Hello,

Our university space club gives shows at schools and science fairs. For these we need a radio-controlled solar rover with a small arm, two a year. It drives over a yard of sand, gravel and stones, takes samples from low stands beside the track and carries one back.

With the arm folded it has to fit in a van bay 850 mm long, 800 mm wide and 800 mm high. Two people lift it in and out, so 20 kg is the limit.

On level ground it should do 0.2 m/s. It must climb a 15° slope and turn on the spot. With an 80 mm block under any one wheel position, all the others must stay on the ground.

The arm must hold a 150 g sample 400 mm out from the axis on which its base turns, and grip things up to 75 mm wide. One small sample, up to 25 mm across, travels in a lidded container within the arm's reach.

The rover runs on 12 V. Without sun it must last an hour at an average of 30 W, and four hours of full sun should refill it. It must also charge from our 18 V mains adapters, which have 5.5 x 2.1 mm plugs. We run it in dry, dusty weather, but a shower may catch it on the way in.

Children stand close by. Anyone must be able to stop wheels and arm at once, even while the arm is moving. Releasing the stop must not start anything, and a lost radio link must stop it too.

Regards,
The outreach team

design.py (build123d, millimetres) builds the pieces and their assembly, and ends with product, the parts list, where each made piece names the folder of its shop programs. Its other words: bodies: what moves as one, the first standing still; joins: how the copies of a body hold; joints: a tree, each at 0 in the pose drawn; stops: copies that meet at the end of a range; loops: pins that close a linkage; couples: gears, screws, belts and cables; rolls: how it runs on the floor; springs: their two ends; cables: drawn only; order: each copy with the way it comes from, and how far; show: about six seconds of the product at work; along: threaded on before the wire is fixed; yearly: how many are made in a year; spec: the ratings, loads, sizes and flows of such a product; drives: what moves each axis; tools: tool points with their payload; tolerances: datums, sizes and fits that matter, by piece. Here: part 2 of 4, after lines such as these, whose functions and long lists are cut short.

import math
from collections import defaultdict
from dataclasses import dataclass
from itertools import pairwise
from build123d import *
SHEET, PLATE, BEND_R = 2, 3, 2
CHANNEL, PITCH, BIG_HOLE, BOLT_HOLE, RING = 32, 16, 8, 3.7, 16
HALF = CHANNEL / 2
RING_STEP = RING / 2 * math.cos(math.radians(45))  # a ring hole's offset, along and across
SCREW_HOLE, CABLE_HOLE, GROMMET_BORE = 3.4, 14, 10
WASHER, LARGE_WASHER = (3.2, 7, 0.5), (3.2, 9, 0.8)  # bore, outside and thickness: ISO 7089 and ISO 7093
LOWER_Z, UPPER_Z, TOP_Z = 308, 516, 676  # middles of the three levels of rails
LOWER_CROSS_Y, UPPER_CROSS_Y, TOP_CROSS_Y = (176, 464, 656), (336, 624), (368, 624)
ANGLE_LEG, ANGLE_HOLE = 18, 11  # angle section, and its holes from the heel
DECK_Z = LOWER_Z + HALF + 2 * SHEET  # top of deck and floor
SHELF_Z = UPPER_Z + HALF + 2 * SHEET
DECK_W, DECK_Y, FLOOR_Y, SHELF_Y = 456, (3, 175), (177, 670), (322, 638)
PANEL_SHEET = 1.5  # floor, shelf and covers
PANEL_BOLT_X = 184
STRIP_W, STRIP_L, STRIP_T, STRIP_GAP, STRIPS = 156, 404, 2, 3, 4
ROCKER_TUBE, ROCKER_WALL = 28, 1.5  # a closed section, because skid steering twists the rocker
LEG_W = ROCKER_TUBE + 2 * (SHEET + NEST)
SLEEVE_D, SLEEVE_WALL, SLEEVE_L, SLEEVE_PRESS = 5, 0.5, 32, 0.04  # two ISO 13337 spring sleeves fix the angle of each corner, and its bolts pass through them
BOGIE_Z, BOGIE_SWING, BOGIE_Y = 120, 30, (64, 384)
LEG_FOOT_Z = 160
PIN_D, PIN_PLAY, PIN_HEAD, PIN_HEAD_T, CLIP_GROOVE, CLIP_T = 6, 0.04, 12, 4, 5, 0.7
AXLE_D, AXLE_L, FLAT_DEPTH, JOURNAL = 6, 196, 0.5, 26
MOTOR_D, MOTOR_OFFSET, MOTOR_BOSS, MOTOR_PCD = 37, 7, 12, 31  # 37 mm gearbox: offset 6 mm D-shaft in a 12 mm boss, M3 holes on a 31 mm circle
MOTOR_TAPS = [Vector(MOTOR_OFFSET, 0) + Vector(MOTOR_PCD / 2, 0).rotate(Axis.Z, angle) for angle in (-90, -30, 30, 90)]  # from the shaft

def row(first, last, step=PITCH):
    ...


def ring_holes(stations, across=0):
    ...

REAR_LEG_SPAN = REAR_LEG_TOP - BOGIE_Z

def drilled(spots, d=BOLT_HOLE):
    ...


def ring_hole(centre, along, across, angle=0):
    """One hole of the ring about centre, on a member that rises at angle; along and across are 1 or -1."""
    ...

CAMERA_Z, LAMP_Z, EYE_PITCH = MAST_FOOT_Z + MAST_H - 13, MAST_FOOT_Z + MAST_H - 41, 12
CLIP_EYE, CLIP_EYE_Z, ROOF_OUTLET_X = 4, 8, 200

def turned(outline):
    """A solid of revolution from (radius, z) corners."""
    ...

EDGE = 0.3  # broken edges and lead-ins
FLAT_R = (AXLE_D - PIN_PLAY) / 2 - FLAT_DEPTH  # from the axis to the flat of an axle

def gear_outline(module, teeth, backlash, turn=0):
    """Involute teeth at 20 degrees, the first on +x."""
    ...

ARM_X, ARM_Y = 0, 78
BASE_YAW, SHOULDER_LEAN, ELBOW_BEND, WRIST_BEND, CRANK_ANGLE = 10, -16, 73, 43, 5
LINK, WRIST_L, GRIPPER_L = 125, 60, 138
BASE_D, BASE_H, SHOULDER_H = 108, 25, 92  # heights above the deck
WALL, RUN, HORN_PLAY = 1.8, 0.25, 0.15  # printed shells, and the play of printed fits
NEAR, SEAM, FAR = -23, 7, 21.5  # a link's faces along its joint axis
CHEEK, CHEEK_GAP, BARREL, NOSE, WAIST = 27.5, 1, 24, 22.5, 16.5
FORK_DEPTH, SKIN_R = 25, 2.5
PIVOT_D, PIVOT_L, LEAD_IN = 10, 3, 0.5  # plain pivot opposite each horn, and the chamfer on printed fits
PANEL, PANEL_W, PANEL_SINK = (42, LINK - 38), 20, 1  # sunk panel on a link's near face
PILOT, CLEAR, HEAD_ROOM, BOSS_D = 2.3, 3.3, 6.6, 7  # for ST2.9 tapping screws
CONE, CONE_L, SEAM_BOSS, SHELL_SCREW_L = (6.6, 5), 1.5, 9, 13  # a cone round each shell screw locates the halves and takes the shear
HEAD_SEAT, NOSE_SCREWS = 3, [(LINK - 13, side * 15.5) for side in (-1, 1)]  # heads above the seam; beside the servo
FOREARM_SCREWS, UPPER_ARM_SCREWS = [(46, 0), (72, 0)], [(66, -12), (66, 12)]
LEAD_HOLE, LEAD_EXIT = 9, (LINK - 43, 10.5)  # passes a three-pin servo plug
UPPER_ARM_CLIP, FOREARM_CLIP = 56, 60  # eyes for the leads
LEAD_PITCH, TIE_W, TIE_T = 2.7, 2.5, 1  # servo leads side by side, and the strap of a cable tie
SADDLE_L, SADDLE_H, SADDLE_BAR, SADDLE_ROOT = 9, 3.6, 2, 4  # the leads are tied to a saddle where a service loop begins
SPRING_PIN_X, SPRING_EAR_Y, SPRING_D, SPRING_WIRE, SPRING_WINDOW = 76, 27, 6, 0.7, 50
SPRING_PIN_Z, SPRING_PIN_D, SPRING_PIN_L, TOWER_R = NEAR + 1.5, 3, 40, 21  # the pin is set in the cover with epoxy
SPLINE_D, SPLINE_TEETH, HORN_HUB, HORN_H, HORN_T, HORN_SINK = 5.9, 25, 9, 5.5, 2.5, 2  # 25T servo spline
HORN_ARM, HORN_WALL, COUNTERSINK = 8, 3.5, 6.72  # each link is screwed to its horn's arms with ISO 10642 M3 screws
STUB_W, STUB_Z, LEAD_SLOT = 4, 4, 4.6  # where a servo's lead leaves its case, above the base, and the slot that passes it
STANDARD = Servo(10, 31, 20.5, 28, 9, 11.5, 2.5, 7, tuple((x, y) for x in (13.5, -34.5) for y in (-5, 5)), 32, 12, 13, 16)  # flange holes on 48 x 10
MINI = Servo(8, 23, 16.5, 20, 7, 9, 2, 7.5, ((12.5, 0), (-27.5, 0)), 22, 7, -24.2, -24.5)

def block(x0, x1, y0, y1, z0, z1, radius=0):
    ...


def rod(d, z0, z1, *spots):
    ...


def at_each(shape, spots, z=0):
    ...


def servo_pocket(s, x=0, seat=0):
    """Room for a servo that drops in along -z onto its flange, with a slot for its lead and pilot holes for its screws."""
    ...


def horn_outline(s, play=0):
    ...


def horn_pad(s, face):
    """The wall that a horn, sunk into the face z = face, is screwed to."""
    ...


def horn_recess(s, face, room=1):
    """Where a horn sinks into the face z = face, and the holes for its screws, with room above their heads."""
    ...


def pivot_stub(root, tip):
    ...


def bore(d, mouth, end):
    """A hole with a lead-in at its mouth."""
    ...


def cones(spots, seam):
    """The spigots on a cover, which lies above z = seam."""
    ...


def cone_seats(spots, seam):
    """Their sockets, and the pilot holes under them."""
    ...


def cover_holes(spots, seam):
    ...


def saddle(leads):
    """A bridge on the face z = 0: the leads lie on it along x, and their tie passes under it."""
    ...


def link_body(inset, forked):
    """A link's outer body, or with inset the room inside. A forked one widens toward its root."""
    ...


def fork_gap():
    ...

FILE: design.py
def link_half(forked, far):
    """The near half holds the next joint's servo; the far half covers it and takes this joint's horn."""
    start = FORK_DEPTH + WALL if forked else FORK_DEPTH - 8
    waist = FOREARM_SCREWS if forked else UPPER_ARM_SCREWS
    screws, inside = waist + NOSE_SCREWS, link_body(WALL / 2, forked)
    with BuildPart() as shell:
        add(link_body(0, forked))
        add(link_body(WALL, forked) & block(start, 2 * LINK, -LINK, LINK, -LINK, LINK), mode=Mode.SUBTRACT)
        add(inside & (rod(BOSS_D, -CHEEK, CHEEK, *waist) + rod(SEAM_BOSS, SEAM - 6, CHEEK, *waist)))
        add(inside & rod(SEAM_BOSS + 0.6, SEAM - SHELL_SCREW_L, CHEEK, *NOSE_SCREWS))
        add(block(-LINK, 2 * LINK, -LINK, LINK, *((SEAM, LINK) if far else (-LINK, SEAM))), mode=Mode.INTERSECT)
        if forked:
            add(fork_gap(), mode=Mode.SUBTRACT)
        if far:
            add(cones(screws, SEAM))
            add(cover_holes(screws, SEAM), mode=Mode.SUBTRACT)
            add(rod(HORN_HUB + 3, SEAM, CHEEK, (LINK, 0)), mode=Mode.SUBTRACT)
            add(rod(LEAD_HOLE, SEAM, CHEEK, LEAD_EXIT), mode=Mode.SUBTRACT)
            clip = FOREARM_CLIP if forked else UPPER_ARM_CLIP
            add(block(clip - 2.5, clip + 2.5, -8, 8, FAR - 1, FAR + 7, 1) - block(0, LINK, -6, 6, FAR, FAR + 5))
            if forked:
                add(horn_pad(STANDARD, FAR + CHEEK_GAP))
                add(horn_recess(STANDARD, FAR + CHEEK_GAP), mode=Mode.SUBTRACT)
        else:
            post = LINK - STANDARD.back - STANDARD.tab  # the servo's front post hangs on the nose, and its lead passes underneath
            add(block(post, post + STANDARD.tab, -9, 9, SEAM - 11, SEAM))
            add(block(post + 2.6, post + 4.4, -9, 9, NEAR + 1, SEAM))
            add(inside & block(LINK + STANDARD.front, 2 * LINK, -9, 9, SEAM - 11, SEAM))
            add(servo_pocket(STANDARD, LINK, SEAM), mode=Mode.SUBTRACT)
            add(block(LINK - STANDARD.back, LINK - BARREL + 4, -10, 10, NEAR, SEAM - STANDARD.below, 2), mode=Mode.SUBTRACT)  # window on the servo's base
            add(block(PANEL[0] - 1.5, PANEL[1] + 1.5, -PANEL_W / 2 - 1.5, PANEL_W / 2 + 1.5, NEAR + 0.5, NEAR + PANEL_SINK + WALL, 5))
            add(block(*PANEL, -PANEL_W / 2, PANEL_W / 2, -CHEEK, NEAR + PANEL_SINK, 4), mode=Mode.SUBTRACT)
            add(at_each(pivot_stub(NEAR + 1, NEAR - CHEEK_GAP - PIVOT_L), [(LINK, 0)]))
            add(cone_seats(screws, SEAM), mode=Mode.SUBTRACT)
            if forked:
                add(bore(PIVOT_D + 2 * RUN, NEAR - CHEEK_GAP, -CHEEK), mode=Mode.SUBTRACT)
    return shell.part


def make_forearm():
    return link_half(True, False)


def make_forearm_cover():
    return link_half(True, True)


def make_upper_arm():
    with BuildPart() as arm:
        add(link_half(False, False))
        add(block(-LINK, FORK_DEPTH - 8, -LINK, LINK, -LINK, LINK), mode=Mode.SUBTRACT)
        add(rod(2 * (TOWER_R + 3), -LINK, LINK), mode=Mode.SUBTRACT)
        add(block(0, SPRING_WINDOW, -LINK, LINK, NEAR + WALL + 1, SEAM - 4), mode=Mode.SUBTRACT)  # the springs swing out here
        add(block(0, FORK_DEPTH + 8, -LINK, LINK, NEAR + WALL + 1, SEAM), mode=Mode.SUBTRACT)
        add(rod(BOSS_D, NEAR + 2, NEAR + 5, (SPRING_PIN_X, 0)))
        add(at_each(bore(SPRING_PIN_D + HORN_PLAY, NEAR + 5, NEAR), [(SPRING_PIN_X, 0)]), mode=Mode.SUBTRACT)
    return arm.part


def make_upper_arm_cover():
    floor = SEAM + HORN_SINK + HORN_WALL
    with BuildPart() as cover:
        add(link_half(False, True))
        with BuildSketch(Plane.XY.offset(floor)):  # cored from the far side, round the pivot's boss
            Circle(BARREL - 4)
            Circle(PIVOT_D / 2 + 3, mode=Mode.SUBTRACT)
            Rectangle(2, 2 * BARREL, mode=Mode.SUBTRACT)
            with Locations((BARREL - 7.5, 0)):
                Rectangle(BARREL, 2 * BARREL, align=(Align.MIN, Align.CENTER), mode=Mode.SUBTRACT)
        extrude(amount=FAR, mode=Mode.SUBTRACT)
        add(block(0, BARREL - 4, -7, 7, SEAM, FAR - 1) - block(-LINK, BARREL - 7.5, -LINK, LINK, floor, FAR))  # closes the horn's recess
        add(link_body(WALL / 2, False) & block(BARREL - 7.5, BARREL - 7.5 + WALL, -LINK, LINK, SEAM, FAR))
        add(horn_recess(STANDARD, SEAM), mode=Mode.SUBTRACT)
        add(bore(PIVOT_D + 2 * RUN, FAR, floor), mode=Mode.SUBTRACT)
        add(rod(BOSS_D, SEAM, FAR - 1, (SPRING_PIN_X, 0)))
        add(at_each(bore(SPRING_PIN_D + HORN_PLAY, SEAM, SPRING_PIN_Z + SPRING_PIN_L), [(SPRING_PIN_X, 0)]), mode=Mode.SUBTRACT)
    return cover.part


ROLL_SEAT = WRIST_L + HORN_SINK - MINI.horn_top  # the roll servo's flange, from the wrist axis
ROLL_PLACE = Plane(origin=(ROLL_SEAT, 0, 0), x_dir=(0, 1, 0), z_dir=(1, 0, 0)).location
WRIST_END, WRIST_NOSE, WRIST_SEAM, WRIST_SCREWS = WRIST_L - 1.5, 20, 21, [(33, 12), (33, -11)]
ROLL_EAR_T, ROLL_EAR_SLOT = 4.5, 4  # the servo's lead passes the ear in a slot, whose end then takes a bolt
WRIST_SADDLE = Rot(0, 0, 42) * Pos(21, 0, CHEEK)  # for the gripper's lead, opposite the middle of its swing


def wrist_half(far):
    with BuildPart() as wrist:
        with BuildSketch(Plane.XY.offset(-CHEEK)) as side:
            Circle(BARREL)
            Polygon((8, -WRIST_NOSE), (WRIST_END, 2 - WRIST_NOSE), (WRIST_END, WRIST_NOSE), (8, WRIST_NOSE + 1), align=None)
            fillet([v for v in side.vertices() if 5 < v.X < BARREL], 20)
        extrude(amount=2 * CHEEK)
        fillet([e for e in wrist.edges() if e.bounding_box().size.Z < 1 and e.center().X < WRIST_END - 1], SKIN_R)
        with BuildSketch(Plane.YZ.offset(ROLL_SEAT - ROLL_EAR_T)):  # ear for the servo's upper screw
            RectangleRounded(MINI.back + MINI.tab + 1, MINI.width + 7, 5, align=(Align.MAX, Align.CENTER))
            with Locations((MINI.bolts[1][0] / 2, 0)):
                SlotCenterToCenter(-MINI.bolts[1][0], ROLL_EAR_SLOT, mode=Mode.SUBTRACT)
        extrude(amount=ROLL_EAR_T + MINI.flange)
        add(fork_gap(), mode=Mode.SUBTRACT)
        add(block(ROLL_SEAT, LINK, 4 - WRIST_NOSE, WRIST_NOSE - 2, WALL + 1 - CHEEK, CHEEK - WALL - 1), mode=Mode.SUBTRACT)
        for z0, z1 in ((WALL + 1 - CHEEK, -MINI.width / 2 - 2), (MINI.width / 2 + 2, CHEEK - WALL - 1)):
            add(block(FORK_DEPTH + WALL, ROLL_SEAT, 4 - WRIST_NOSE, WRIST_NOSE - 2, z0, z1) - rod(SEAM_BOSS, 0, CHEEK, *WRIST_SCREWS), mode=Mode.SUBTRACT)
        add(ROLL_PLACE * servo_pocket(MINI), mode=Mode.SUBTRACT)
        add(block(ROLL_SEAT, LINK, -LINK, MINI.front + MINI.tab + 1, -MINI.width / 2 - RUN, MINI.width / 2 + RUN), mode=Mode.SUBTRACT)
        add(block(-LINK, 2 * LINK, -LINK, LINK, *((WRIST_SEAM, LINK) if far else (-LINK, WRIST_SEAM))), mode=Mode.INTERSECT)
        if far:
            add(horn_pad(STANDARD, FAR + CHEEK_GAP))
            add(horn_recess(STANDARD, FAR + CHEEK_GAP), mode=Mode.SUBTRACT)
            add(WRIST_SADDLE * saddle(1))
            add(cones(WRIST_SCREWS, WRIST_SEAM))
            add(cover_holes(WRIST_SCREWS, WRIST_SEAM), mode=Mode.SUBTRACT)
        else:
            add(cone_seats(WRIST_SCREWS, WRIST_SEAM), mode=Mode.SUBTRACT)
            add(bore(PIVOT_D + 2 * RUN, NEAR - CHEEK_GAP, -CHEEK), mode=Mode.SUBTRACT)
    return wrist.part


def make_wrist():
    return wrist_half(False)


def make_wrist_cover():
    return wrist_half(True)


# ---- Base axis: the turret turns in a 6810 ball bearing, between a turned housing and a turned hub; the servo under the deck only drives it
BEARING_BORE, BEARING_D, BEARING_W, BEARING_FACE = 50, 65, 7, 2
BEARING_NIP, HUB_PRESS = 0.2, 0.01  # both rings stand proud of their seats, so that the washers clamp them; the journal is k6, the bore H7
HOUSING_D, SEAT_H, TURRET_PILOT, TURRET_HUB_BORE, SEAT_PILOT_L, TURRET_SCREW_L = 78, 9, 36, 12, 2, 19  # SEAT_H: the top of both, above the bearing's underside
BASE_SEAT, HORN_FLOAT = -SHEET - STANDARD.flange, 0.5  # the base servo's flange, under the deck; its horn rides free of the spline's end
BEARING_Z = BASE_SEAT + HORN_FLOAT + STANDARD.horn_top - HORN_SINK


def three_at(r, turn=0):
    return [tuple(Vector(0, r).rotate(Axis.Z, turn + k * 120))[:2] for k in range(3)]


INNER_CLAMPS, HUB_SCREWS = three_at(BEARING_BORE / 2 - 3), three_at(BEARING_BORE / 2 - 3.5, 60)
OUTER_CLAMPS, HOUSING_SCREWS = three_at(BEARING_D / 2 + 3), three_at(BEARING_D / 2 + 3, 60)


def make_bearing_housing():
    """z = 0 is the bearing's underside."""
    seat, lip, r = BEARING_D / 2, BEARING_D / 2 - BEARING_FACE, HOUSING_D / 2
    with BuildPart() as housing:
        add(turned([(seat + EDGE, BEARING_NIP), (r - EDGE, BEARING_NIP), (r, BEARING_NIP + EDGE), (r, SEAT_H - EDGE), (r - EDGE, SEAT_H), (lip, SEAT_H), (lip, BEARING_W),
                    (seat, BEARING_W), (seat, BEARING_NIP + EDGE)]))
        with Locations(*OUTER_CLAMPS, *HOUSING_SCREWS):
            Hole(1.5)
    return housing.part


def make_turret_hub():
    """z = 0 is the bearing's underside. The horn lies in the lower recess, the turret's pilot in the upper one."""
    journal, shoulder, floor = (BEARING_BORE + HUB_PRESS) / 2, BEARING_BORE / 2 + BEARING_FACE, HORN_SINK + HORN_WALL
    horn_r, pilot, hole = STANDARD.horn / 2 + HORN_PLAY, TURRET_PILOT / 2, TURRET_HUB_BORE / 2
    with BuildPart() as hub:
        add(turned([(horn_r + EDGE, BEARING_NIP), (journal - EDGE, BEARING_NIP), (journal, BEARING_NIP + EDGE), (journal, BEARING_W), (shoulder, BEARING_W), (shoulder, SEAT_H),
                    (pilot + EDGE, SEAT_H), (pilot, SEAT_H - EDGE), (pilot, floor), (hole, floor), (hole, HORN_SINK), (horn_r, HORN_SINK), (horn_r, BEARING_NIP + EDGE)]))
        for spots, d in ((INNER_CLAMPS, 3), (HUB_SCREWS, CLEAR)):
            with Locations(*spots):
                Hole(d / 2)
        with Locations(*[(x, y, floor) for x, y in STANDARD.horn_taps]):
            CounterSinkHole(CLEAR / 2, COUNTERSINK / 2, counter_sink_angle=90)
    return hub.part


# ---- Turret: built upright with its origin on the shoulder axis; x is the reach, +y the far side
TURRET_FOOT = BASE_H + 1 - SHOULDER_H
TURRET_FLOOR, TURRET_LIP, TOWER_FACE, TURRET_SEAM = 3, BASE_D + 3, -38, SEAM + HORN_SINK - STANDARD.horn_top
BELL = (  # level sections: height, half length in x, near and far side in y, corner radius
    (TURRET_FOOT + TURRET_FLOOR, 54, -54, 54, 53.5), (-50, 53, -51, 52, 50), (-36, 49, -45, 46, 42), (-22, 40, -39.5, 36, 29), (-8, 28, -36, 27, 15), (4, 18, -34, 24, 8))
SLOT_FLOOR, TURRET_SCREWS = -25, ((-34, -50), (34, -50))
BELL_WALL, SCALLOP_D, SCALLOP_FLOOR, SCALLOPS = 2.4, 12, -36, ((-35, -28), (35, -28))  # a scallop in the bell on each side of the window
SPRING_EAR, TURRET_LEAD_Z, LEAD_GROOVE = (-11.5, TURRET_SEAM), -48, 4.5
PEG_D, PEG_L, PEG_HEAD, PEG_HEAD_T = 4, 6.6, 6, 1.2  # the springs hook behind the heads
SPRING_Z = (SPRING_EAR[0] - PEG_L / 2, SPRING_EAR[1] + PEG_L / 2)
ALONG_Y = Plane(origin=(0, 0, 0), x_dir=(1, 0, 0), z_dir=(0, 1, 0)).location  # link coordinates, with +y downward
SHOULDER_SERVO = Plane(origin=(0, TURRET_SEAM, 0), x_dir=(0, 0, 1), z_dir=(0, 1, 0)).location
ARM_LEADS, TURRET_SADDLE = 5, Pos(0, 32, -14) * Rot(35, 0, 0) * ALONG_Y * Rot(0, 0, 90)  # under the shoulder, as near the base axis as the fork allows


def bell(inset):
    """The turret's skirt, or with inset the room inside it."""
    with BuildPart() as body:
        for z, half, near, far, corner in BELL:
            with BuildSketch(Plane.XY.offset(z)):
                with Locations((0, (near + far) / 2)):
                    RectangleRounded(2 * (half - inset), far - near - 2 * inset, corner - inset)
        loft()
    return body.part


def cheek(y0, y1, radius):
    """A cheek of the turret: round over the shoulder axis, flaring into the bell."""
    with BuildPart() as part:
        with BuildSketch(Plane.XZ.offset(-y1)):
            slant = Vector(NOSE, 0).rotate(Axis.Z, 10)
            foot = slant + Vector(0, -50).rotate(Axis.Z, 10)
            with BuildLine():
                ThreePointArc(slant, (0, NOSE), (-slant.X, slant.Y))
                Polyline((-slant.X, slant.Y), (-foot.X, foot.Y), foot, slant)
            make_face()
        extrude(amount=y1 - y0)
        outside = max(part.faces().filter_by(Axis.Y), key=lambda f: abs(f.center().Y))
        fillet([e for e in outside.edges() if e.center().Z > foot.Y + 1], radius)
    return part.part


def turret_spigot():
    """A ring that stands on the hub, with a pilot and three screw bosses; z = 0 is the bearing's underside."""
    r, top, foot, pilot = BEARING_BORE / 2, BASE_H + 1 - BEARING_Z, SEAT_H - SEAT_PILOT_L, TURRET_PILOT / 2 - RUN
    with BuildPart() as spigot:
        add(turned([(pilot - 2, foot), (pilot - LEAD_IN, foot), (pilot, foot + LEAD_IN), (pilot, SEAT_H), (r + BEARING_FACE, SEAT_H), (r + BEARING_FACE, top), (r - 3, top),
                    (r - 3, SEAT_H + 3), (pilot - 2, SEAT_H + 3)]))
        add(rod(BOSS_D + 1, SEAT_H, TURRET_SCREW_L + 1, *HUB_SCREWS))
    return spigot.part


def turret_half(far):
    down = [(x, -z) for x, z in TURRET_SCREWS]
    with BuildPart() as turret:
        add(bell(0))
        add(block(-LINK, LINK, NEAR - CHEEK_GAP, FAR + CHEEK_GAP, SLOT_FLOOR, LINK), mode=Mode.SUBTRACT)
        if far:
            add(cheek(FAR + CHEEK_GAP, CHEEK, SKIN_R))
        else:
            add(cheek(TOWER_FACE, NEAR - CHEEK_GAP, 2 * SKIN_R))
        add(bell(BELL_WALL) & block(-LINK, LINK, -LINK, LINK, -LINK, SLOT_FLOOR - 2), mode=Mode.SUBTRACT)
        add(bell(1) & ALONG_Y * rod(SEAM_BOSS, -LINK, LINK, *down))
        add(block(-LINK, LINK, *((TURRET_SEAM, LINK) if far else (-LINK, TURRET_SEAM)), -LINK, LINK), mode=Mode.INTERSECT)
        if far:
            add(ALONG_Y * cones(down, TURRET_SEAM))
            add(ALONG_Y * cover_holes(down, TURRET_SEAM), mode=Mode.SUBTRACT)
            add(block(-12, 12, TURRET_SEAM, SEAM - 3, -40, 0), mode=Mode.SUBTRACT)
            add(ALONG_Y * pivot_stub(CHEEK, FAR - 5))
            add(ALONG_Y * rod(LEAD_HOLE + 3, 0, LINK, (0, -TURRET_LEAD_Z)), mode=Mode.SUBTRACT)
            add(TURRET_SADDLE * saddle(ARM_LEADS))
        else:
            add(bell(1) & rod(SCALLOP_D + 2 * BELL_WALL, SCALLOP_FLOOR - BELL_WALL, SLOT_FLOOR - 1, *SCALLOPS))
            add(rod(SCALLOP_D, SCALLOP_FLOOR, 0, *SCALLOPS), mode=Mode.SUBTRACT)
            add(rod(TURRET_LIP, TURRET_FOOT, TURRET_FOOT + TURRET_FLOOR) - rod(BEARING_BORE - 6, TURRET_FOOT, 0))
            add(Pos(0, 0, BEARING_Z - SHOULDER_H) * turret_spigot())
            add(at_each(rod(PILOT, 0, TURRET_SCREW_L + 1), HUB_SCREWS, BEARING_Z - SHOULDER_H), mode=Mode.SUBTRACT)
            add(ALONG_Y * rod(2 * (TOWER_R - 1), NEAR - 2, TURRET_SEAM))
            add(block(-13, 13, TOWER_FACE + 1, TURRET_SEAM, -40, 0))
            add(block(-4, 4, SPRING_EAR[0], SPRING_EAR[1], 0, SPRING_EAR_Y))
            add(ALONG_Y * rod(8, *SPRING_EAR, (0, -SPRING_EAR_Y)))
            ends = SPRING_EAR[0] - PEG_L, SPRING_EAR[1] + PEG_L
            add(ALONG_Y * rod(PEG_D, *ends, (0, -SPRING_EAR_Y)))
            for start in (ends[0] - PEG_HEAD_T, ends[1]):
                add(ALONG_Y * rod(PEG_HEAD, start, start + PEG_HEAD_T, (0, -SPRING_EAR_Y)))
            add(SHOULDER_SERVO * servo_pocket(STANDARD), mode=Mode.SUBTRACT)
            add(SHOULDER_SERVO * block(-STANDARD.back - 1, STANDARD.front + 1, -11, 11, -LINK, -STANDARD.below, 6), mode=Mode.SUBTRACT)  # window
            way = STANDARD.lead_z - 3, STANDARD.lead_z + 3  # the lead runs round the servo's side, down into the bell
            add(SHOULDER_SERVO * block(-STANDARD.back - 20, STANDARD.slot + 2, -8, STANDARD.width / 2 + LEAD_GROOVE, *way, 10), mode=Mode.SUBTRACT)
            add(ALONG_Y * cone_seats(down, TURRET_SEAM), mode=Mode.SUBTRACT)
    return turret.part


def make_turret():
    return turret_half(False)


def make_turret_cover():
    return turret_half(True)


BASE_BOLTS = [(x, y) for x in (-31, 31) for y in (-31, 31)]


def make_arm_base():
    seat = BEARING_Z + SEAT_H
    with BuildPart() as base:
        add(rod(BASE_D - 2, 0, BASE_H))
        add(rod(BASE_D - 7, 0, BASE_H - 3), mode=Mode.SUBTRACT)
        add(rod(BOSS_D + 1, 0, BASE_H, *BASE_BOLTS))
        add(rod(PILOT, 0, 10, *BASE_BOLTS), mode=Mode.SUBTRACT)
        add(rod(HOUSING_D + 5, seat - SEAT_PILOT_L, BASE_H))
        add(bore(HOUSING_D + 2 * RUN, seat - SEAT_PILOT_L, seat), mode=Mode.SUBTRACT)
        Hole(BEARING_D / 2 - BEARING_FACE)
        with Locations(*[(x, y, BASE_H) for x, y in HOUSING_SCREWS]):
            CounterSinkHole(CLEAR / 2, COUNTERSINK / 2, counter_sink_angle=90)
        for x in (5, 19):  # the two ribs on its front
            add(block(x, x + 3, -BASE_D / 2 - 2, 3 - math.sqrt((BASE_D / 2 - 1) ** 2 - x * x) - 1, 0, BASE_H - 1))
    return base.part


# ---- Gripper: origin on the roll axis at the horn, x toward the fingertips, z up
GRIP_MODULE, GRIP_TEETH, GRIP_BACKLASH, CRANK_L, CRANK_SWING = 1.5, 24, 0.25, 50, 63
CRANK_AT, LINK_AT, CRANK_HUB = Vector(38, GRIP_MODULE * GRIP_TEETH / 2), Vector(60, 5), 18
PALM_Z, PALM_T, PALM_W, LEVER_T, LEVER_W, SHOULDER_L = 3.5, 4, 60, 3.7, 8, 4
GRIP_SEAT = PALM_Z - MINI.above - RUN
LEVER_GAP = WASHER[2] + (SHOULDER_L - LEVER_T) / 2  # each shoulder seats on a steel washer
CRANK_Z, LEVER_Z = PALM_Z + PALM_T + LEVER_GAP, PALM_Z - LEVER_GAP - LEVER_T
GRIP_SERVO = Pos(CRANK_AT.X, CRANK_AT.Y, GRIP_SEAT)
PIVOT_HOLE, PIVOT_SEAT = 4, 3  # both reamed: for a 4 mm shoulder screw, and for its thread
PALM_PIVOTS = [(CRANK_AT.X, -CRANK_AT.Y), (LINK_AT.X, LINK_AT.Y), (LINK_AT.X, -LINK_AT.Y)]
SKIRT_FOOT = -12
PALM_SADDLE = Pos(17, PALM_W / 2 + 2, SKIRT_FOOT) * Rot(180, 0, -75)  # under the far skirt, for the gripper's lead


def make_palm():
    with BuildPart() as palm:
        with BuildSketch(Plane.XY.offset(PALM_Z)) as plan:
            half = [(2, 17), (9, PALM_W / 2), (50, PALM_W / 2), (LINK_AT.X + 5, 10)]
            Polygon(*[(x, -y) for x, y in half], *reversed(half), align=None)
            fillet([v for v in plan.vertices() if v.X > 5], 5)
        extrude(amount=PALM_T)
        with BuildSketch(Plane.YZ):
            RectangleRounded(36, 30, 9)
        extrude(amount=HORN_SINK + HORN_WALL)
        for side in (-1, 1):  # skirts
            with BuildSketch(Plane.XZ.offset(-side * (PALM_W / 2 - 1))):
                Polygon((14, PALM_Z), (14, SKIRT_FOOT), (34, SKIRT_FOOT), (47, PALM_Z - 3), (47, PALM_Z), align=None)
            extrude(amount=1, both=True)
        add(PALM_SADDLE * saddle(1))
        for x, y in MINI.bolts:
            add(block(CRANK_AT.X + x - 3.5, CRANK_AT.X + x + 3.5, CRANK_AT.Y - 5, CRANK_AT.Y + 5, GRIP_SEAT + MINI.flange, PALM_Z))
            add(rod(PILOT, GRIP_SEAT, PALM_Z + PALM_T - 1.2, CRANK_AT + (x, y)), mode=Mode.SUBTRACT)
        add(rod(14, PALM_Z, LINK, CRANK_AT), mode=Mode.SUBTRACT)
        add(rod(PIVOT_SEAT, PALM_Z, LINK, *PALM_PIVOTS), mode=Mode.SUBTRACT)
        add(PALM_HORN * horn_recess(MINI, 0), mode=Mode.SUBTRACT)
    return palm.part


PALM_HORN = Plane(origin=(0, 0, 0), x_dir=(0, 1, 0), z_dir=(1, 0, 0)).location
CRANK_HORN_Z = GRIP_SEAT + MINI.horn_top - CRANK_Z  # top of the horn in the driven crank


def crank(driven):
    """A lever with a sector of teeth, which is cut off in two tooth gaps."""
    pitch = 360 / GRIP_TEETH
    first, last = (11.5, 20.5) if driven else (3, 12)
    with BuildPart() as part:
        with BuildSketch():
            add(gear_outline(GRIP_MODULE, GRIP_TEETH, GRIP_BACKLASH, 0 if driven else pitch / 2))
            Polygon((0, 0), *[Vector(CRANK_L, 0).rotate(Axis.Z, k * pitch) for k in (first, (first + last) / 2, last)], align=None, mode=Mode.INTERSECT)
            Circle(CRANK_HUB / 2)
            SlotCenterPoint((CRANK_L / 2, 0), (0, 0), LEVER_W)
            add(drilled([(CRANK_L, 0)] + [(0, 0)] * (not driven), PIVOT_HOLE), mode=Mode.SUBTRACT)
        extrude(amount=LEVER_T)
        if driven:
            extrude(horn_outline(MINI, 2), CRANK_HORN_Z + HORN_WALL, (0, 0, 1))
            extrude(horn_outline(MINI, HORN_PLAY), CRANK_HORN_Z, (0, 0, 1), mode=Mode.SUBTRACT)
            add(horn_recess(MINI, CRANK_HORN_Z - HORN_SINK), mode=Mode.SUBTRACT)
    return part.part


def make_driven_crank():
    return crank(True)


def make_idler_crank():
    return crank(False)


def make_gripper_link():
    with BuildPart() as link:
        with BuildSketch():
            SlotCenterPoint((CRANK_L / 2, 0), (0, 0), LEVER_W)
            add(drilled([(0, 0), (CRANK_L, 0)], PIVOT_HOLE), mode=Mode.SUBTRACT)
        extrude(amount=LEVER_T)
    return link.part


FINGER_L, FINGER_W, JAW_L, JAW_H, JAW_T = GRIPPER_L - LINK_AT.X - CRANK_L, 9, 22, 12, 3
PAD_T, TOE_IN = 2, 1  # the tips meet first, and the pads lie flat once the pivots' play is taken up
JAW_Y, FINGER_HEEL = PAD_T - LINK_AT.Y, CRANK_AT - LINK_AT
JAW = Pos(FINGER_L, JAW_Y) * Rot(0, 0, -TOE_IN)


def make_finger():
    """Origin at the link's pin, the jaw toward -y; the other finger is the same piece turned over."""
    with BuildPart() as finger:
        with BuildSketch():
            SlotCenterPoint(FINGER_HEEL / 2, (0, 0), FINGER_W)
            Polygon((0, JAW_Y + 1), (FINGER_L - 2, JAW_Y + 1), (FINGER_L - 2, JAW_Y + JAW_T), (-2, FINGER_W / 2 + 1), align=None)
            add(drilled([(0, 0), FINGER_HEEL], PIVOT_SEAT), mode=Mode.SUBTRACT)
        extrude(amount=PALM_T / 2, both=True)
        add(JAW * block(-JAW_L, 0, 0, JAW_T, -JAW_H / 2, JAW_H / 2))
    return finger.part


# ================================================================ Deck fittings
FLOOR_Z = DECK_Z - SHEET + PANEL_SHEET  # top of the floor
SHELF_TOP = SHELF_Z - SHEET + PANEL_SHEET
BATTERY, BATTERY_AT = (120, 50, 46), (140, 340)
STRAP_W, STRAP_FOOT, STRAP_T, STRAP_CROWN, PACK_PLAY, FOAM_T, FOAM_SQUEEZED = 24, 12, 3, 6, 0.8, 4, 2.8
COVER_W, COVER_L, COVER_H, COVER_FOOT = 150, 180, 62, 14
DRIVER, DRIVER_BOLTS = (84, 62), ((-38, -27), (38, 27))
DRIVER_AT = ((-130, 300), (-130, 400), (-130, 550))
BOARD, BOARD_T, BOARD_AT, BOARD_LIFT = (110, 90), 1.6, (-10, 390), 10
BOARD_HOLE, BOARD_INSET, BOARD_CORNER = 3.2, 5, 3
BOARD_BOLTS = [(i * (BOARD[0] / 2 - BOARD_INSET), j * (BOARD[1] / 2 - BOARD_INSET)) for i in (-1, 1) for j in (-1, 1)]
RADIO, RADIO_AT, RADIO_BOLTS = (64, 48, 36), (104, 78), ((-22, 0), (22, 0))
STRIP, STRIP_AT, STRIP_BOLTS, STRIP_WAYS = (66, 18, 16), (68, 214), ((-24, 0), (24, 0)), row(-28, 28, 8)
RELAY, RELAY_AT, RELAY_BOLTS = (32, 27, 28), (138, 210), ((-21, 0), (21, 0))
FUSE_BOX, FUSE_AT, FUSE_BOLTS = (28, 40, 22), (-206, 104), ((0, -12), (0, 12))
SWITCH_AT, SWITCH_CUT = (-176, 124), (22, 28)
STOP_AT, STOP_DROP, STOP_HOLE = (UPPER_CROSS_Y[1], UPPER_Z), 36, 22.3  # 22 mm pilot device, on a plate under the left upper rail: y and z of the plate's bolts, and the button below them
STOP_BOLTS = [ring_hole((0, 0), k, -k) for k in (-1, 1)]
REAR_PANEL, REAR_PANEL_X = (40, 122, 52), 88  # height, width and depth: holds a second stop button and the reset button beyond the arm's reach, and the charge socket
REAR_PANEL_BOLTS = ring_holes([0], 4 * PITCH)[1::2] + ring_holes([0], -4 * PITCH)[::2]
REAR_STOP_AT, SOCKET_AT, SOCKET_HOLE = (0, 30), (0, -40), 8.2
RESET_AT, RESET_D, RESET_HOLE, RESET_THREAD, RESET_L = (0, -10), 12, 12.2, 10, 18  # a 12 mm panel button
SONAR_AT, SONAR_BOLTS, SONAR_CANS, SONAR_Z = (-130, 65), ((-12, 8), (12, 8)), 26, 24
SONAR_CAN, SONAR_BOARD, SONAR_WALL, SONAR_SCREWS = 16, (45, 1.6, 20), 9, (-6.5, 6.5)
CHARGER, CHARGER_AT, CHARGER_BOLTS = (120, 70, 36), (20, 470), ((-66, 0), (66, 0))
CUP_AT, CUP_D, CUP_H, CUP_FOOT, CUP_FOOT_H, CUP_SEAT, CUP_BOLTS = (130, 384), 36, 40, 60, 10, 4, ((0, -24), (0, 24))
LID_SEAT_AT = (65, 384)  # a second cup, left empty, parks the lid
LID_D, LID_SKIRT, LID_CONE, RIM_CHAMFER = 46, 8, (3.5, 5), 1  # the lid finds the cup from 5 mm aside
LID_SCREW_L, LID_SCREW_X, LID_SCREW_Z = 19, 35, 2.5  # two screws stand out of the lid as handles
TIE_AT, TIE_X, TIE_Z, MAST_TIE_Z = (-42, 300), 13, 4, 440
RAIL_CLIP_Y, BOGIE_CLIP_Y, LEG_CLIP_Z = (336, 320), 304, BOGIE_Z + REAR_LEG_SPAN / 2  # holes that take the motor cables' clips
REAR_CLIP_Y, ROCKER_TIE_Y, LEG_TIE_Z = 560, 268, LEG_FOOT_Z + 3  # each cable is held on both sides of each pivot
BOGIE_LOOP_Y, BOGIE_LOOP_RISE = 4 * PITCH, 30  # the clips on the bogie's flanges, from its pivot, and the cables' slope in them
SWITCH_WAY, BASE_WAY, REAR_WAYS, SHELF_WAY = (-200, 210), (10, 275), ((-206, 600), (206, 600)), (20, 420)
FLOOR_WAYS = [SWITCH_WAY, BASE_WAY, *REAR_WAYS]
SERVO_PLUGS, BUS_PLUGS = [(x, -38) for x in row(-38, 9.5, 9.5)], [(-50, y) for y in row(-9, 21, 15)]  # middles of the board's connectors
SUPPLY_PLUG, SONAR_PLUG, RADIO_PLUG, LAMP_PLUG, CAMERA_PLUG = (33, -38), (-50, -24), (50, -4), (50, 12), (50, 24)
REGULATOR, REGULATOR_AT, REGULATOR_LIFT = (37, 10, 10), (6, -14), 2.5  # the servos' step-down module, on its header
SINK, SINK_BASE, SINK_FIN, SINK_FINS = (37, 24, 15), 2.5, 1.2, 8  # 7 K/W, for 6 W with every servo stalled
SERVO_FUSE_AT, SINK_SHIFT = (23, -27), 4  # the sink stands back on the module, so that the blade fuse pulls straight up
STOP_PLUG, REAR_STOP_PLUG, RELAY_PLUG, RESET_PLUG = (-20, 39), (34, 39), (49, -16.5), (-1, 39)


def about(centre, offsets):
    return [(centre[0] + x, centre[1] + y) for x, y in offsets]


def panel_bolts(rows):
    return [(side * (PANEL_BOLT_X + RING_STEP), y + way * RING_STEP) for y, way in rows for side in (-1, 1)]


DECK_BOLTS = panel_bolts(((HALF, 1), (LOWER_CROSS_Y[0], -1))) + [(RING_STEP - 56, HALF - RING_STEP)]
DECK_SCREWS = [(120 - RING_STEP, LOWER_CROSS_Y[0] - RING_STEP), (146, 102)]
FLOOR_BOLTS = panel_bolts(((LOWER_CROSS_Y[0], 1), (LOWER_CROSS_Y[1], 1), (LOWER_CROSS_Y[2], 1)))
SHELF_BOLTS = panel_bolts(((UPPER_CROSS_Y[0], -1), (UPPER_CROSS_Y[1], 1)))
STRAP_BOLTS = [(0, side * (BATTERY[1] / 2 + PACK_PLAY + STRAP_T + STRAP_FOOT / 2)) for side in (-1, 1)]
COVER_BOLTS = [(i * (COVER_W / 2 - 15), j * (COVER_L / 2 + COVER_FOOT - 5)) for i in (-1, 1) for j in (-1, 1)]


def make_deck():
    with BuildPart() as deck:
        with BuildSketch():
            with Locations((0, sum(DECK_Y) / 2)):
                RectangleRounded(DECK_W, DECK_Y[1] - DECK_Y[0], 2)
            with Locations((ARM_X + (STANDARD.front - STANDARD.back) / 2, ARM_Y)):
                RectangleRounded(STANDARD.front + STANDARD.back + 2 * RUN, STANDARD.width + 2 * RUN, 1, mode=Mode.SUBTRACT)
            add(drilled(about((ARM_X, ARM_Y), STANDARD.bolts), 3.2), mode=Mode.SUBTRACT)
            with Locations(SWITCH_AT):
                Rectangle(*SWITCH_CUT, mode=Mode.SUBTRACT)
            add(drilled(DECK_BOLTS + DECK_SCREWS), mode=Mode.SUBTRACT)
            fittings = ((ARM_X, ARM_Y), BASE_BOLTS), (RADIO_AT, RADIO_BOLTS), (FUSE_AT, FUSE_BOLTS), (SONAR_AT, SONAR_BOLTS)
            add(drilled([p for f in fittings for p in about(*f)], SCREW_HOLE), mode=Mode.SUBTRACT)
        extrude(amount=SHEET)
    return deck.part


def make_floor():
    with BuildPart() as floor:
        with BuildSketch():
            with Locations((0, sum(FLOOR_Y) / 2)):
                RectangleRounded(DECK_W, FLOOR_Y[1] - FLOOR_Y[0], 2)
            with Locations((55, 562)):
                RectangleRounded(250, 130, 10, mode=Mode.SUBTRACT)
            add(drilled(FLOOR_BOLTS), mode=Mode.SUBTRACT)
            fittings = (BOARD_AT, BOARD_BOLTS), (STRIP_AT, STRIP_BOLTS), (RELAY_AT, RELAY_BOLTS), (BATTERY_AT, STRAP_BOLTS + COVER_BOLTS), (TIE_AT, [(0, 0)]), *((at, DRIVER_BOLTS) for at in DRIVER_AT)
            add(drilled([p for f in fittings for p in about(*f)], SCREW_HOLE), mode=Mode.SUBTRACT)
            add(drilled(FLOOR_WAYS, CABLE_HOLE), mode=Mode.SUBTRACT)
        extrude(amount=PANEL_SHEET)
    return floor.part


def make_shelf():
    with BuildPart() as shelf:
        with BuildSketch():
            with Locations((0, sum(SHELF_Y) / 2)):
                RectangleRounded(DECK_W, SHELF_Y[1] - SHELF_Y[0], 2)
            add(drilled(SHELF_BOLTS), mode=Mode.SUBTRACT)
            add(drilled(about(CHARGER_AT, CHARGER_BOLTS) + about(CUP_AT, CUP_BOLTS) + about(LID_SEAT_AT, CUP_BOLTS), SCREW_HOLE), mode=Mode.SUBTRACT)
            add(drilled([SHELF_WAY], CABLE_HOLE), mode=Mode.SUBTRACT)
        extrude(amount=PANEL_SHEET)
    return shelf.part


def hat(width, span, height, foot, bolts):
    """A hat section along x, built crown down: span and height are outside."""
    t, y = PANEL_SHEET, span / 2
    with BuildPart() as part:
        with BuildSketch(Plane.YZ) as section:
            half = [(y, 0), (y, height - t), (y + foot, height - t), (y + foot, height), (y - t, height), (y - t, t)]
            Polygon(*half, *[(-a, b) for a, b in reversed(half)], align=None)
            at = lambda *corners: [v for v in section.vertices() if any(abs(abs(v.X) - a) + abs(v.Y - b) < 0.01 for a, b in corners)]
            fillet(at(half[1], half[5]), BEND_R)
            fillet(at(half[0], half[4]), BEND_R + t)
        extrude(amount=width / 2, both=True)
        add(rod(SCREW_HOLE, height - t, height, *bolts), mode=Mode.SUBTRACT)
    return part.part

def make_battery_clamp():
    """A bridge over the pack, with a spine that hooks over both its ends."""
    x, y, top = BATTERY[0] / 2 + PACK_PLAY, BATTERY[1] / 2 + PACK_PLAY, BATTERY[2] + FOAM_SQUEEZED
    with BuildPart() as clamp:
        add(block(-STRAP_W / 2, STRAP_W / 2, -y - STRAP_T - STRAP_FOOT, y + STRAP_T + STRAP_FOOT, 0, STRAP_T, 3))
        add(block(-STRAP_W / 2, STRAP_W / 2, -y - STRAP_T, y + STRAP_T, 0, top + STRAP_CROWN))
        add(block(-x - STRAP_T, x + STRAP_T, -8, 8, top - 14, top + STRAP_CROWN))
        add(block(-x, x, -y, y, 0, top), mode=Mode.SUBTRACT)
        add(rod(SCREW_HOLE, 0, STRAP_T, *STRAP_BOLTS), mode=Mode.SUBTRACT)
    return clamp.part


def make_battery_cover():
    return hat(COVER_W, COVER_L, COVER_H, COVER_FOOT, COVER_BOLTS)


def make_rear_panel():
    height, width, depth = REAR_PANEL
    with BuildPart() as part:
        add(hat(height, width, depth, COVER_FOOT + 1, REAR_PANEL_BOLTS))
        for at, d in ((REAR_STOP_AT, STOP_HOLE), (RESET_AT, RESET_HOLE), (SOCKET_AT, SOCKET_HOLE)):
            add(rod(d, 0, PANEL_SHEET, at), mode=Mode.SUBTRACT)
    return part.part


def make_stop_plate():
    """Origin in the middle of its bolts; the stop button's hole lies below."""
    with BuildPart() as plate:
        add(block(-20, 20, -STOP_DROP - 20, 12, 0, PLATE, 4))
        add(rod(STOP_HOLE, 0, PLATE, (0, -STOP_DROP)), mode=Mode.SUBTRACT)
        add(rod(BOLT_HOLE, 0, PLATE, *STOP_BOLTS), mode=Mode.SUBTRACT)
    return plate.part


def make_sample_cup():
    r, foot = CUP_D / 2, CUP_FOOT / 2
    with BuildPart() as cup:
        add(turned([(0, 0), (foot, 0), (foot, CUP_FOOT_H - 2), (r + 2, CUP_FOOT_H), (r, CUP_FOOT_H + 2), (r, CUP_H - RIM_CHAMFER), (r - RIM_CHAMFER, CUP_H), (r - 2, CUP_H), (r - 2, 3), (0, 3)]))
        add(rod(SCREW_HOLE, 0, CUP_SEAT, *CUP_BOLTS), mode=Mode.SUBTRACT)
        add(rod(HEAD_ROOM, CUP_SEAT, CUP_H, *CUP_BOLTS), mode=Mode.SUBTRACT)
    return cup.part


def make_sample_cup_lid():
    """Rests on the cup's rim at z = 0; the gripper lifts it by the stem."""
    r, rim = CUP_D / 2 + 0.5, LID_D / 2
    with BuildPart() as lid:
        add(turned([(r, LID_CONE[1] - LID_SKIRT), (r + LID_CONE[0], -LID_SKIRT), (rim, -LID_SKIRT), (rim, 6), (r - 2, 11), (5, 13), (4.5, 28), (0, 28), (0, 8), (r - 5, 6), (r - 3.5, 0), (r, 0)]))
        with BuildSketch(Plane.YZ), Locations((0, LID_SCREW_Z)):
            Circle(PILOT / 2)
        extrude(amount=rim + 1, both=True, mode=Mode.SUBTRACT)
    return lid.part


def make_sonar_holder():
    """A round-ended cowl, open at the back; the sensor is screwed to its front wall from behind."""
    with BuildPart() as holder:
        with BuildSketch(Plane.XZ.offset(SONAR_WALL)):
            with Locations((0, SONAR_Z)):
                SlotOverall(54, 34)
            Trapezoid(40, 12, 75, align=(Align.CENTER, Align.MIN))
        extrude(amount=-SONAR_WALL - 15)
        with BuildSketch(Plane.XZ):
            with Locations((0, SONAR_Z)):
                RectangleRounded(SONAR_BOARD[0] + 2, SONAR_BOARD[2] + 2, 3)
        extrude(amount=-20, mode=Mode.SUBTRACT)
        add(ALONG_Y * rod(SONAR_CAN + 0.8, -SONAR_WALL, 0, *[(side * SONAR_CANS / 2, -SONAR_Z) for side in (-1, 1)]), mode=Mode.SUBTRACT)
        add(ALONG_Y * rod(PILOT, -SONAR_WALL, 0, *[(0, dz - SONAR_Z) for dz in SONAR_SCREWS]), mode=Mode.SUBTRACT)
        add(rod(PILOT, 0, 10, *SONAR_BOLTS), mode=Mode.SUBTRACT)
    return holder.part


def make_control_board():
    with BuildPart() as board:
        with BuildSketch():
            RectangleRounded(*BOARD, BOARD_CORNER)
            add(drilled(BOARD_BOLTS, BOARD_HOLE), mode=Mode.SUBTRACT)
        extrude(amount=BOARD_T)
    return board.part


SPRING_L = math.sqrt(SPRING_PIN_X ** 2 + SPRING_EAR_Y ** 2 - 2 * SPRING_PIN_X * SPRING_EAR_Y * math.cos(math.radians(SHOULDER_LEAN))) - (PEG_D + SPRING_PIN_D) / 2  # between peg and pin
SPRING_FREE, SPRING_COILS = 44, 49  # inside its hooks, which pass round peg and pin, it works from 52.5 to 77.3 mm: 2.8 to 11.2 N


def make_shoulder_spring():
    return rod(SPRING_D, 0, SPRING_L) - rod(SPRING_D - 2 * SPRING_WIRE, 0, SPRING_L)


# ================================================================ Bought parts
def hexagon(across, z0, z1):
    with BuildPart() as part:
        with BuildSketch(Plane.XY.offset(z0)):
            RegularPolygon(across / 2, 6, major_radius=False)
        extrude(amount=z1 - z0)
    return part.part


def cap_screw(length):
    """ISO 4762 M3."""
    return turned([(0, -length), (1.5, -length), (1.5, 0), (2.75, 0), (2.75, 3), (0, 3)]) - hexagon(2.5, 1.35, 3)


def pan_screw(d, length):
    """ISO 7045 M3, or the ST2.9 tapping screw with its point."""
    tip = [(0.3, -length), (d / 2, 2.3 - length)] if d < 3 else [(d / 2, -length)]
    return turned([(0, -length), *tip, (d / 2, 0), (2.75, 0), (2.75, 1.2), (1.7, 2.4), (0, 2.4)]) - block(-1.4, 1.4, -0.35, 0.35, 1.2, 3) - block(-0.35, 0.35, -1.4, 1.4, 1.2, 3)


def countersunk_screw(length):
    """ISO 10642 M3; the top of its head is z = 0."""
    head = COUNTERSINK / 2
    return turned([(0, -length), (1.5, -length), (1.5, 1.5 - head), (head, 0), (0, 0)]) - hexagon(2, -1.3, 0)


def make_set_screw():
    return rod(4, -SET_SCREW_L, 0) - hexagon(2, -2, 0)


SET_SCREW_L = 6


def make_lock_nut():
    return hexagon(5.5, 0, 2.4) + rod(5, 2.4, 4) - rod(3, 0, 4)


def ring(bore, outside, thick):
    return rod(outside, 0, thick) - rod(bore, 0, thick)


def make_bearing_inner():
    return ring(BEARING_BORE, BEARING_BORE + 2 * BEARING_FACE + 0.4, BEARING_W)


def make_bearing_outer():
    """With its seals, which lie under the rings' faces."""
    lip, face, r = BEARING_BORE / 2 + BEARING_FACE + 0.25, BEARING_D / 2 - BEARING_FACE - 0.2, BEARING_D / 2
    half = [(lip, 0.5), (face, 0.5), (face, 0), (r, 0)]
    return turned([*half, *[(x, BEARING_W - z) for x, z in reversed(half)]])


def grommet(bore_d, hole, sheet, high):
    """Its groove takes a panel whose top is z = 0."""
    bore, groove, lip = bore_d / 2, hole / 2, hole / 2 + 2
    return turned([(bore, high), (lip - 1, high), (lip, 0), (groove, 0), (groove, -sheet), (lip - 1, -sheet), (groove - 0.5, -sheet - 2), (bore, -sheet - 2)])


def make_shear_sleeve():  # its slit is left out
    bore, r, half = SLEEVE_D / 2 - SLEEVE_WALL, (SLEEVE_D + SLEEVE_PRESS) / 2, SLEEVE_L / 2
    return turned([(bore, -half), (r - EDGE, -half), (r, 0.5 - half), (r, half - 0.5), (r - EDGE, half), (bore, half)])


def make_cable_clip():
    """The sheet's face is z = 0; the cable runs along x."""
    stem = BIG_HOLE / 2 - 0.1
    with BuildPart() as clip:
        add(turned([(0, 1.5), (6, 1.5), (6, 0), (stem, 0), (stem, -SHEET), (stem + 0.5, -SHEET), (3, -SHEET - 3.5), (0, -SHEET - 3.5)]))
        add(block(-1.2, 1.2, -BIG_HOLE, BIG_HOLE, -BIG_HOLE, 0), mode=Mode.SUBTRACT)
        add(block(-2, 2, -1.5, 1.5, 1, CLIP_EYE_Z))
        with BuildSketch(Plane.YZ), Locations((0, CLIP_EYE_Z)):
            Circle(CLIP_EYE / 2 + 1.3)
        extrude(amount=2, both=True)
        with BuildSketch(Plane.YZ), Locations((0, CLIP_EYE_Z)):
            Circle(CLIP_EYE / 2 + 0.05)
        extrude(amount=2, both=True, mode=Mode.SUBTRACT)
    return clip.part


def make_tie_mount():
    """Screwed down at its origin; the tie holds the arm's five leads, which run along y."""
    with BuildPart() as mount:
        add(block(-4, TIE_X + 9, -4, 4, 0, SHEET, 1))
        add(block(TIE_X - 8.5, TIE_X + 8.5, -1.8, 1.8, 0, TIE_Z + 2.7))
        add(block(TIE_X - 7.2, TIE_X + 7.2, -2, 2, TIE_Z - 1.5, TIE_Z + 1.5), mode=Mode.SUBTRACT)
        add(rod(SCREW_HOLE, 0, SHEET), mode=Mode.SUBTRACT)
    return mount.part


def drawn_up(*corners):
    """A cable tie round these corners; its head is left out."""
    with BuildPart() as tie:
        with BuildSketch():
            inside = Polygon(*corners, align=None)
            offset(amount=TIE_T)
            add(inside, mode=Mode.SUBTRACT)
        extrude(amount=TIE_W / 2, both=True)
    return tie.part


def make_cable_tie():
    """Drawn up round the mast, whose heel is the origin, and the two leads on its inner side."""
    return drawn_up((-3.3, 0), (ANGLE_LEG, 0), (ANGLE_LEG, SHEET), (SHEET, ANGLE_LEG), (0, ANGLE_LEG), (-3.3, 9))


def make_rocker_tie():
    """Round the tube, and two motor cables on its +x face."""
    r = ROCKER_TUBE / 2
    half = [(-r, -r), (r, -r), (r + MOTOR_CABLE, -MOTOR_CABLE)]
    return drawn_up(*half, *[(x, -y) for x, y in reversed(half)])


def make_leg_tie():
    """Round the front leg with its fork, and a motor cable on each plate."""
    x = LEG_W / 2 + PLATE
    half = [(x, -HALF), (x + MOTOR_CABLE, -MOTOR_CABLE / 2), (x + MOTOR_CABLE, MOTOR_CABLE / 2), (x, HALF)]
    return drawn_up(*half, *[(-x, -y) for x, y in half])


def saddle_tie(leads):
    """Round a saddle's bar, whose top is y = 0, and the leads on it."""
    half = leads * LEAD_PITCH / 2
    return drawn_up((-half, -SADDLE_BAR), (half, -SADDLE_BAR), (half, LEAD_PITCH), (-half, LEAD_PITCH))


def make_clip():
    return ring(CLIP_GROOVE, 11, CLIP_T) - block(1.2, 6, -2.1, 2.1, 0, 1) - block(5.1, 6, -6, 6, 0, 1)


SHOULDER_THREAD = 10


def make_shoulder_screw():
    """The shoulder seats at z = 0."""
    top, r = SHOULDER_L + 3, (PIVOT_HOLE - PIN_PLAY) / 2
    return turned([(0, -SHOULDER_THREAD), (1.5, -SHOULDER_THREAD), (1.5, 0), (r, 0), (r, SHOULDER_L), (3.5, SHOULDER_L), (3.5, top), (0, top)]) - hexagon(2.5, top - 2, top)


def spline(z0, z1, tight=0):
    with BuildPart() as part:
        with BuildSketch(Plane.XY.offset(z0)):
            Polygon(*[Vector((SPLINE_D - tight) / 2 - 0.3 * (k % 2), 0).rotate(Axis.Z, 180 * k / SPLINE_TEETH) for k in range(2 * SPLINE_TEETH)], align=None)
        extrude(amount=z1 - z0)
    return part.part


def servo_case(s):
    half = s.width / 2
    with BuildPart() as case:
        add(block(-s.back, s.front, -half, half, -s.below, s.above, 1.5))
        add(block(-s.back - s.tab, s.front + s.tab, 1 - half, half - 1, 0, s.flange, 2))
        add(rod(13, s.above, s.boss))
        add(block(*sorted((0, s.stub)), -STUB_W / 2, STUB_W / 2, s.lead_z - STUB_W / 2, s.lead_z + STUB_W / 2))
        add(rod(3.2, 0, s.flange, *s.bolts), mode=Mode.SUBTRACT)
        add(rod(6.05, 0, s.boss), mode=Mode.SUBTRACT)
    return case.part


SPLINE_L, SPLINE_TAP = 4, 7


def servo_output(s):
    return rod(6, 0.05, s.boss) + spline(s.boss, s.boss + SPLINE_L) - rod(3, s.boss + SPLINE_L - SPLINE_TAP, s.horn_top)


def servo_horn(s):
    with BuildPart() as horn:
        add(rod(HORN_HUB, s.boss + 0.5, s.horn_top))
        extrude(Plane.XY.offset(s.horn_top - HORN_T) * horn_outline(s), HORN_T, (0, 0, 1))
        add(spline(s.boss, s.boss + SPLINE_L, 0.04), mode=Mode.SUBTRACT)
        add(rod(3.2, 0, s.horn_top), mode=Mode.SUBTRACT)
        add(rod(3, 0, s.horn_top, *s.horn_taps), mode=Mode.SUBTRACT)
    return horn.part


MOTOR_L, GEARBOX_L, MOTOR_SHAFT = 68, 24, 20


def make_gearmotor():
    """The origin is on the output shaft at the gearbox's face; the case lies toward +x."""
    centre = (MOTOR_OFFSET, 0)
    with BuildPart() as motor:
        add(rod(MOTOR_D, -GEARBOX_L, 0, centre))
        add(rod(34, -MOTOR_L + 12, -GEARBOX_L, centre))
        add(rod(32, -MOTOR_L, -MOTOR_L + 12, centre))
        add(rod(MOTOR_BOSS - PIN_PLAY, 0, PLATE))
        add(rod(3, -UNIT_TAP, 0, *MOTOR_TAPS), mode=Mode.SUBTRACT)
        add(rod(AXLE_D, -8, PLATE), mode=Mode.SUBTRACT)
    return motor.part


def make_gearmotor_shaft():
    return rod(AXLE_D - PIN_PLAY, -7.95, MOTOR_SHAFT) - block(FLAT_R, AXLE_D, -AXLE_D, AXLE_D, 4, MOTOR_SHAFT)


def make_solar_strip():
    return block(-STRIP_W / 2, STRIP_W / 2, -STRIP_L / 2, STRIP_L / 2, 0, STRIP_T)


def case(size, taps, radius=3):
    """A boxed unit standing on z = 0, with M3 holes in its base."""
    length, width, height = size
    return block(-length / 2, length / 2, -width / 2, width / 2, 0, height, radius) - rod(3, 0, UNIT_TAP, *taps)


UNIT_TAP = 8


def make_battery():
    length, width, height = BATTERY
    with BuildPart() as pack:
        with BuildSketch(Plane.YZ):
            RectangleRounded(width, height, 10, align=(Align.CENTER, Align.MIN))
        extrude(amount=length / 2, both=True)
    return pack.part


def make_motor_driver():
    length, width = DRIVER
    feet = [(i * DRIVER_BOLTS[1][0], j * DRIVER_BOLTS[1][1]) for i in (-1, 1) for j in (-1, 1)]
    with BuildPart() as driver:
        add(rod(6, 0, UNIT_TAP + 1, *feet))
        add(block(-length / 2, length / 2, -width / 2, width / 2, UNIT_TAP + 1, UNIT_TAP + 2.6, 2))
        add(block(-length / 2 + 1, -length / 2 + 11, -20, 20, UNIT_TAP + 2.6, UNIT_TAP + 14))  # supply and motor terminals
        add(block(length / 2 - 8, length / 2 - 2, -8, 8, UNIT_TAP + 2.6, UNIT_TAP + 10))  # signal plug
        add(rod(10, UNIT_TAP + 2.6, UNIT_TAP + 15, (-18, -7), (-18, 7)))
        add(block(-6, 22, -22, 22, UNIT_TAP + 2.6, UNIT_TAP + 6))
        add(rod(3, 0, UNIT_TAP, *DRIVER_BOLTS), mode=Mode.SUBTRACT)
    return driver.part


def make_terminal_strip():
    return case(STRIP, STRIP_BOLTS, 1) - rod(4.5, STRIP[2] - 4, STRIP[2], *[(x, y) for x in STRIP_WAYS for y in (-4, 4)])


def make_relay():
    length, width, height = RELAY
    with BuildPart() as relay:
        add(block(-length / 2, length / 2, -width / 2, width / 2, 0, height, 2))
        add(block(-length / 2 - 10, length / 2 + 10, -6, 6, 0, SHEET, 4))
        add(rod(SCREW_HOLE, 0, SHEET, *RELAY_BOLTS), mode=Mode.SUBTRACT)
    return relay.part


def make_servo_regulator():
    length, thick, height = REGULATOR
    with BuildPart() as module:
        add(block(-length / 2, length / 2, -thick / 2, thick / 2, REGULATOR_LIFT, REGULATOR_LIFT + height))
        add(block(3 - length / 2, length / 2 - 3, -2.5, 2.5, 0, REGULATOR_LIFT))  # its header
    return module.part


def make_heat_sink():
    length, width, height = SINK
    with BuildPart() as sink:
        with BuildSketch(Plane.XZ):
            Rectangle(length, SINK_BASE, align=(Align.CENTER, Align.MIN))
            with GridLocations((length - SINK_FIN) / (SINK_FINS - 1), 0, SINK_FINS, 1):
                Rectangle(SINK_FIN, height, align=(Align.CENTER, Align.MIN))
        extrude(amount=width / 2, both=True)
    return sink.part


def make_charge_socket():
    """The panel's face is z = 0."""
    return turned([(0, -13), (3.25, -13), (3.25, -8), (4, -8), (4, 0), (5, 0), (5, 2), (2.8, 2), (2.8, -7), (0, -7)]) + rod(2, -7, 1)


def make_charge_controller():
    length, width, height = CHARGER
    with BuildPart() as unit:
        add(block(-length / 2, length / 2, -width / 2, width / 2, 0, height, 4))
        chamfer(unit.edges().group_by(Axis.Z)[-1], 3)
        add(block(-length / 2 - 12, length / 2 + 12, -width / 2, width / 2, 0, SHEET, 4))
        add(rod(SCREW_HOLE, 0, SHEET, *CHARGER_BOLTS), mode=Mode.SUBTRACT)
        add(ALONG_Y * rod(10, -width / 2 - 2, 0, (-length / 2 + 16, -24)))  # charge lamp
    return unit.part


def make_main_switch():
    x, y = SWITCH_CUT[0] / 2, SWITCH_CUT[1] / 2
    with BuildPart() as switch:
        add(block(0.1 - x, x - 0.1, 0.1 - y, y - 0.1, -13, 0))
        add(block(-x - 1.5, x + 1.5, -y - 1.5, y + 1.5, 0, 2, 1))
        add(block(-2.4, 2.4, -4, 4, -19, -13))
        with BuildSketch(Plane.YZ):
            Polygon((2 - y, 2), (y - 2, 2), (y - 2, 7), (0, 4), (2 - y, 3), align=None)
            for side in (-1, 1):  # catches
                Polygon((side * (y - 0.6), -SHEET), (side * (y + 0.4), -SHEET), (side * (y - 0.6), -9), align=None)
        extrude(amount=x - 2, both=True)
    return switch.part


STOP_THREAD = 12


def make_stop_button():
    return turned([(0, -38), (10, -38), (10, -STOP_THREAD), (11, -STOP_THREAD), (11, 0), (14, 0), (14, 8), (8, 10), (8, 16), (15, 17), (15, 23), (10, 27), (0, 28)])


def make_stop_button_nut():
    return hexagon(27, 0, 5) - rod(22, 0, 5)


def make_reset_button():
    """The panel's face is z = 0; the button lies flush in its bezel."""
    r = RESET_D / 2
    return turned([(0, -RESET_L), (r - 1, -RESET_L), (r - 1, -RESET_THREAD), (r, -RESET_THREAD), (r, 0), (r + 1.5, 0), (r + 1.5, 1), (r - 1, 2), (r - 1.5, 1.5), (0, 1.5)])


def make_sonar():
    """The cans look along -y; the board's front is y = 0."""
    cans, (length, thick, height) = [(side * SONAR_CANS / 2, 0) for side in (-1, 1)], SONAR_BOARD
    with BuildPart() as sensor:
        add(block(-length / 2, length / 2, 0, thick, -height / 2, height / 2))
        add(ALONG_Y * rod(SONAR_CAN, -12, 0, *cans))
        add(ALONG_Y * rod(12.5, -12, -11, *cans), mode=Mode.SUBTRACT)
        add(ALONG_Y * rod(CLEAR, 0, thick, *[(0, dz) for dz in SONAR_SCREWS]), mode=Mode.SUBTRACT)
    return sensor.part


EYE_BOLTS = ((0, -EYE_PITCH / 2), (0, EYE_PITCH / 2))


def make_camera():
    """Its back is z = 0, and it looks along +z."""
    return case((22, 24, 16), EYE_BOLTS, 5) + rod(14, 16, 26) - rod(9, 25, 26)


def make_headlamp():
    return case((16, 24, 12), EYE_BOLTS, 7) + rod(12, 12, 16)


# ================================================================ Where each copy goes, in the order of assembly
PLACES, BODIES, JOINS, ORDER = defaultdict(list), defaultdict(list), [], []
EAST, NORTH, UP = Vector(1, 0, 0), Vector(0, 1, 0), Vector(0, 0, 1)
UNDER = [UP * -35]  # out of a rail's open underside
SIDES = {"left": -1, "right": 1}


def put(piece, body, place):
    PLACES[piece].append(place)
    BODIES[body].append(name := f"{piece}-{len(PLACES[piece])}")
    return name


def step(names, *moves):
    """One step of the order; moves lead from the copies' place outward."""
    names = [names] if isinstance(names, str) else list(names)
    way = {"from": moves[0].normalized(), "travel": round(moves[0].length, 1)} if len(moves) == 1 else {"path": moves}
    ORDER.append({"put": names, **way})
    return names


def fit(piece, body, place, *moves):
    return step(put(piece, body, place), *moves)[0]


def facing(at, z, x=None):
    return Plane(origin=at, x_dir=x, z_dir=z).location


def direction(place, x, y, z):
    return (place * Pos(x, y, z)).position - place.position


def point(place, *xyz):
    return (place * Pos(*xyz)).position


def lay(at, along, opens):
    """A channel whose middle line starts at this point."""
    return facing(Vector(at) - opens * HALF, opens, along)


def beside(x, y, z, angle=0):
    """A flat piece drawn in y and z, whose thickness runs on from x."""
    return Plane.YZ.offset(x).location * Pos(y, z) * Rot(0, 0, angle)
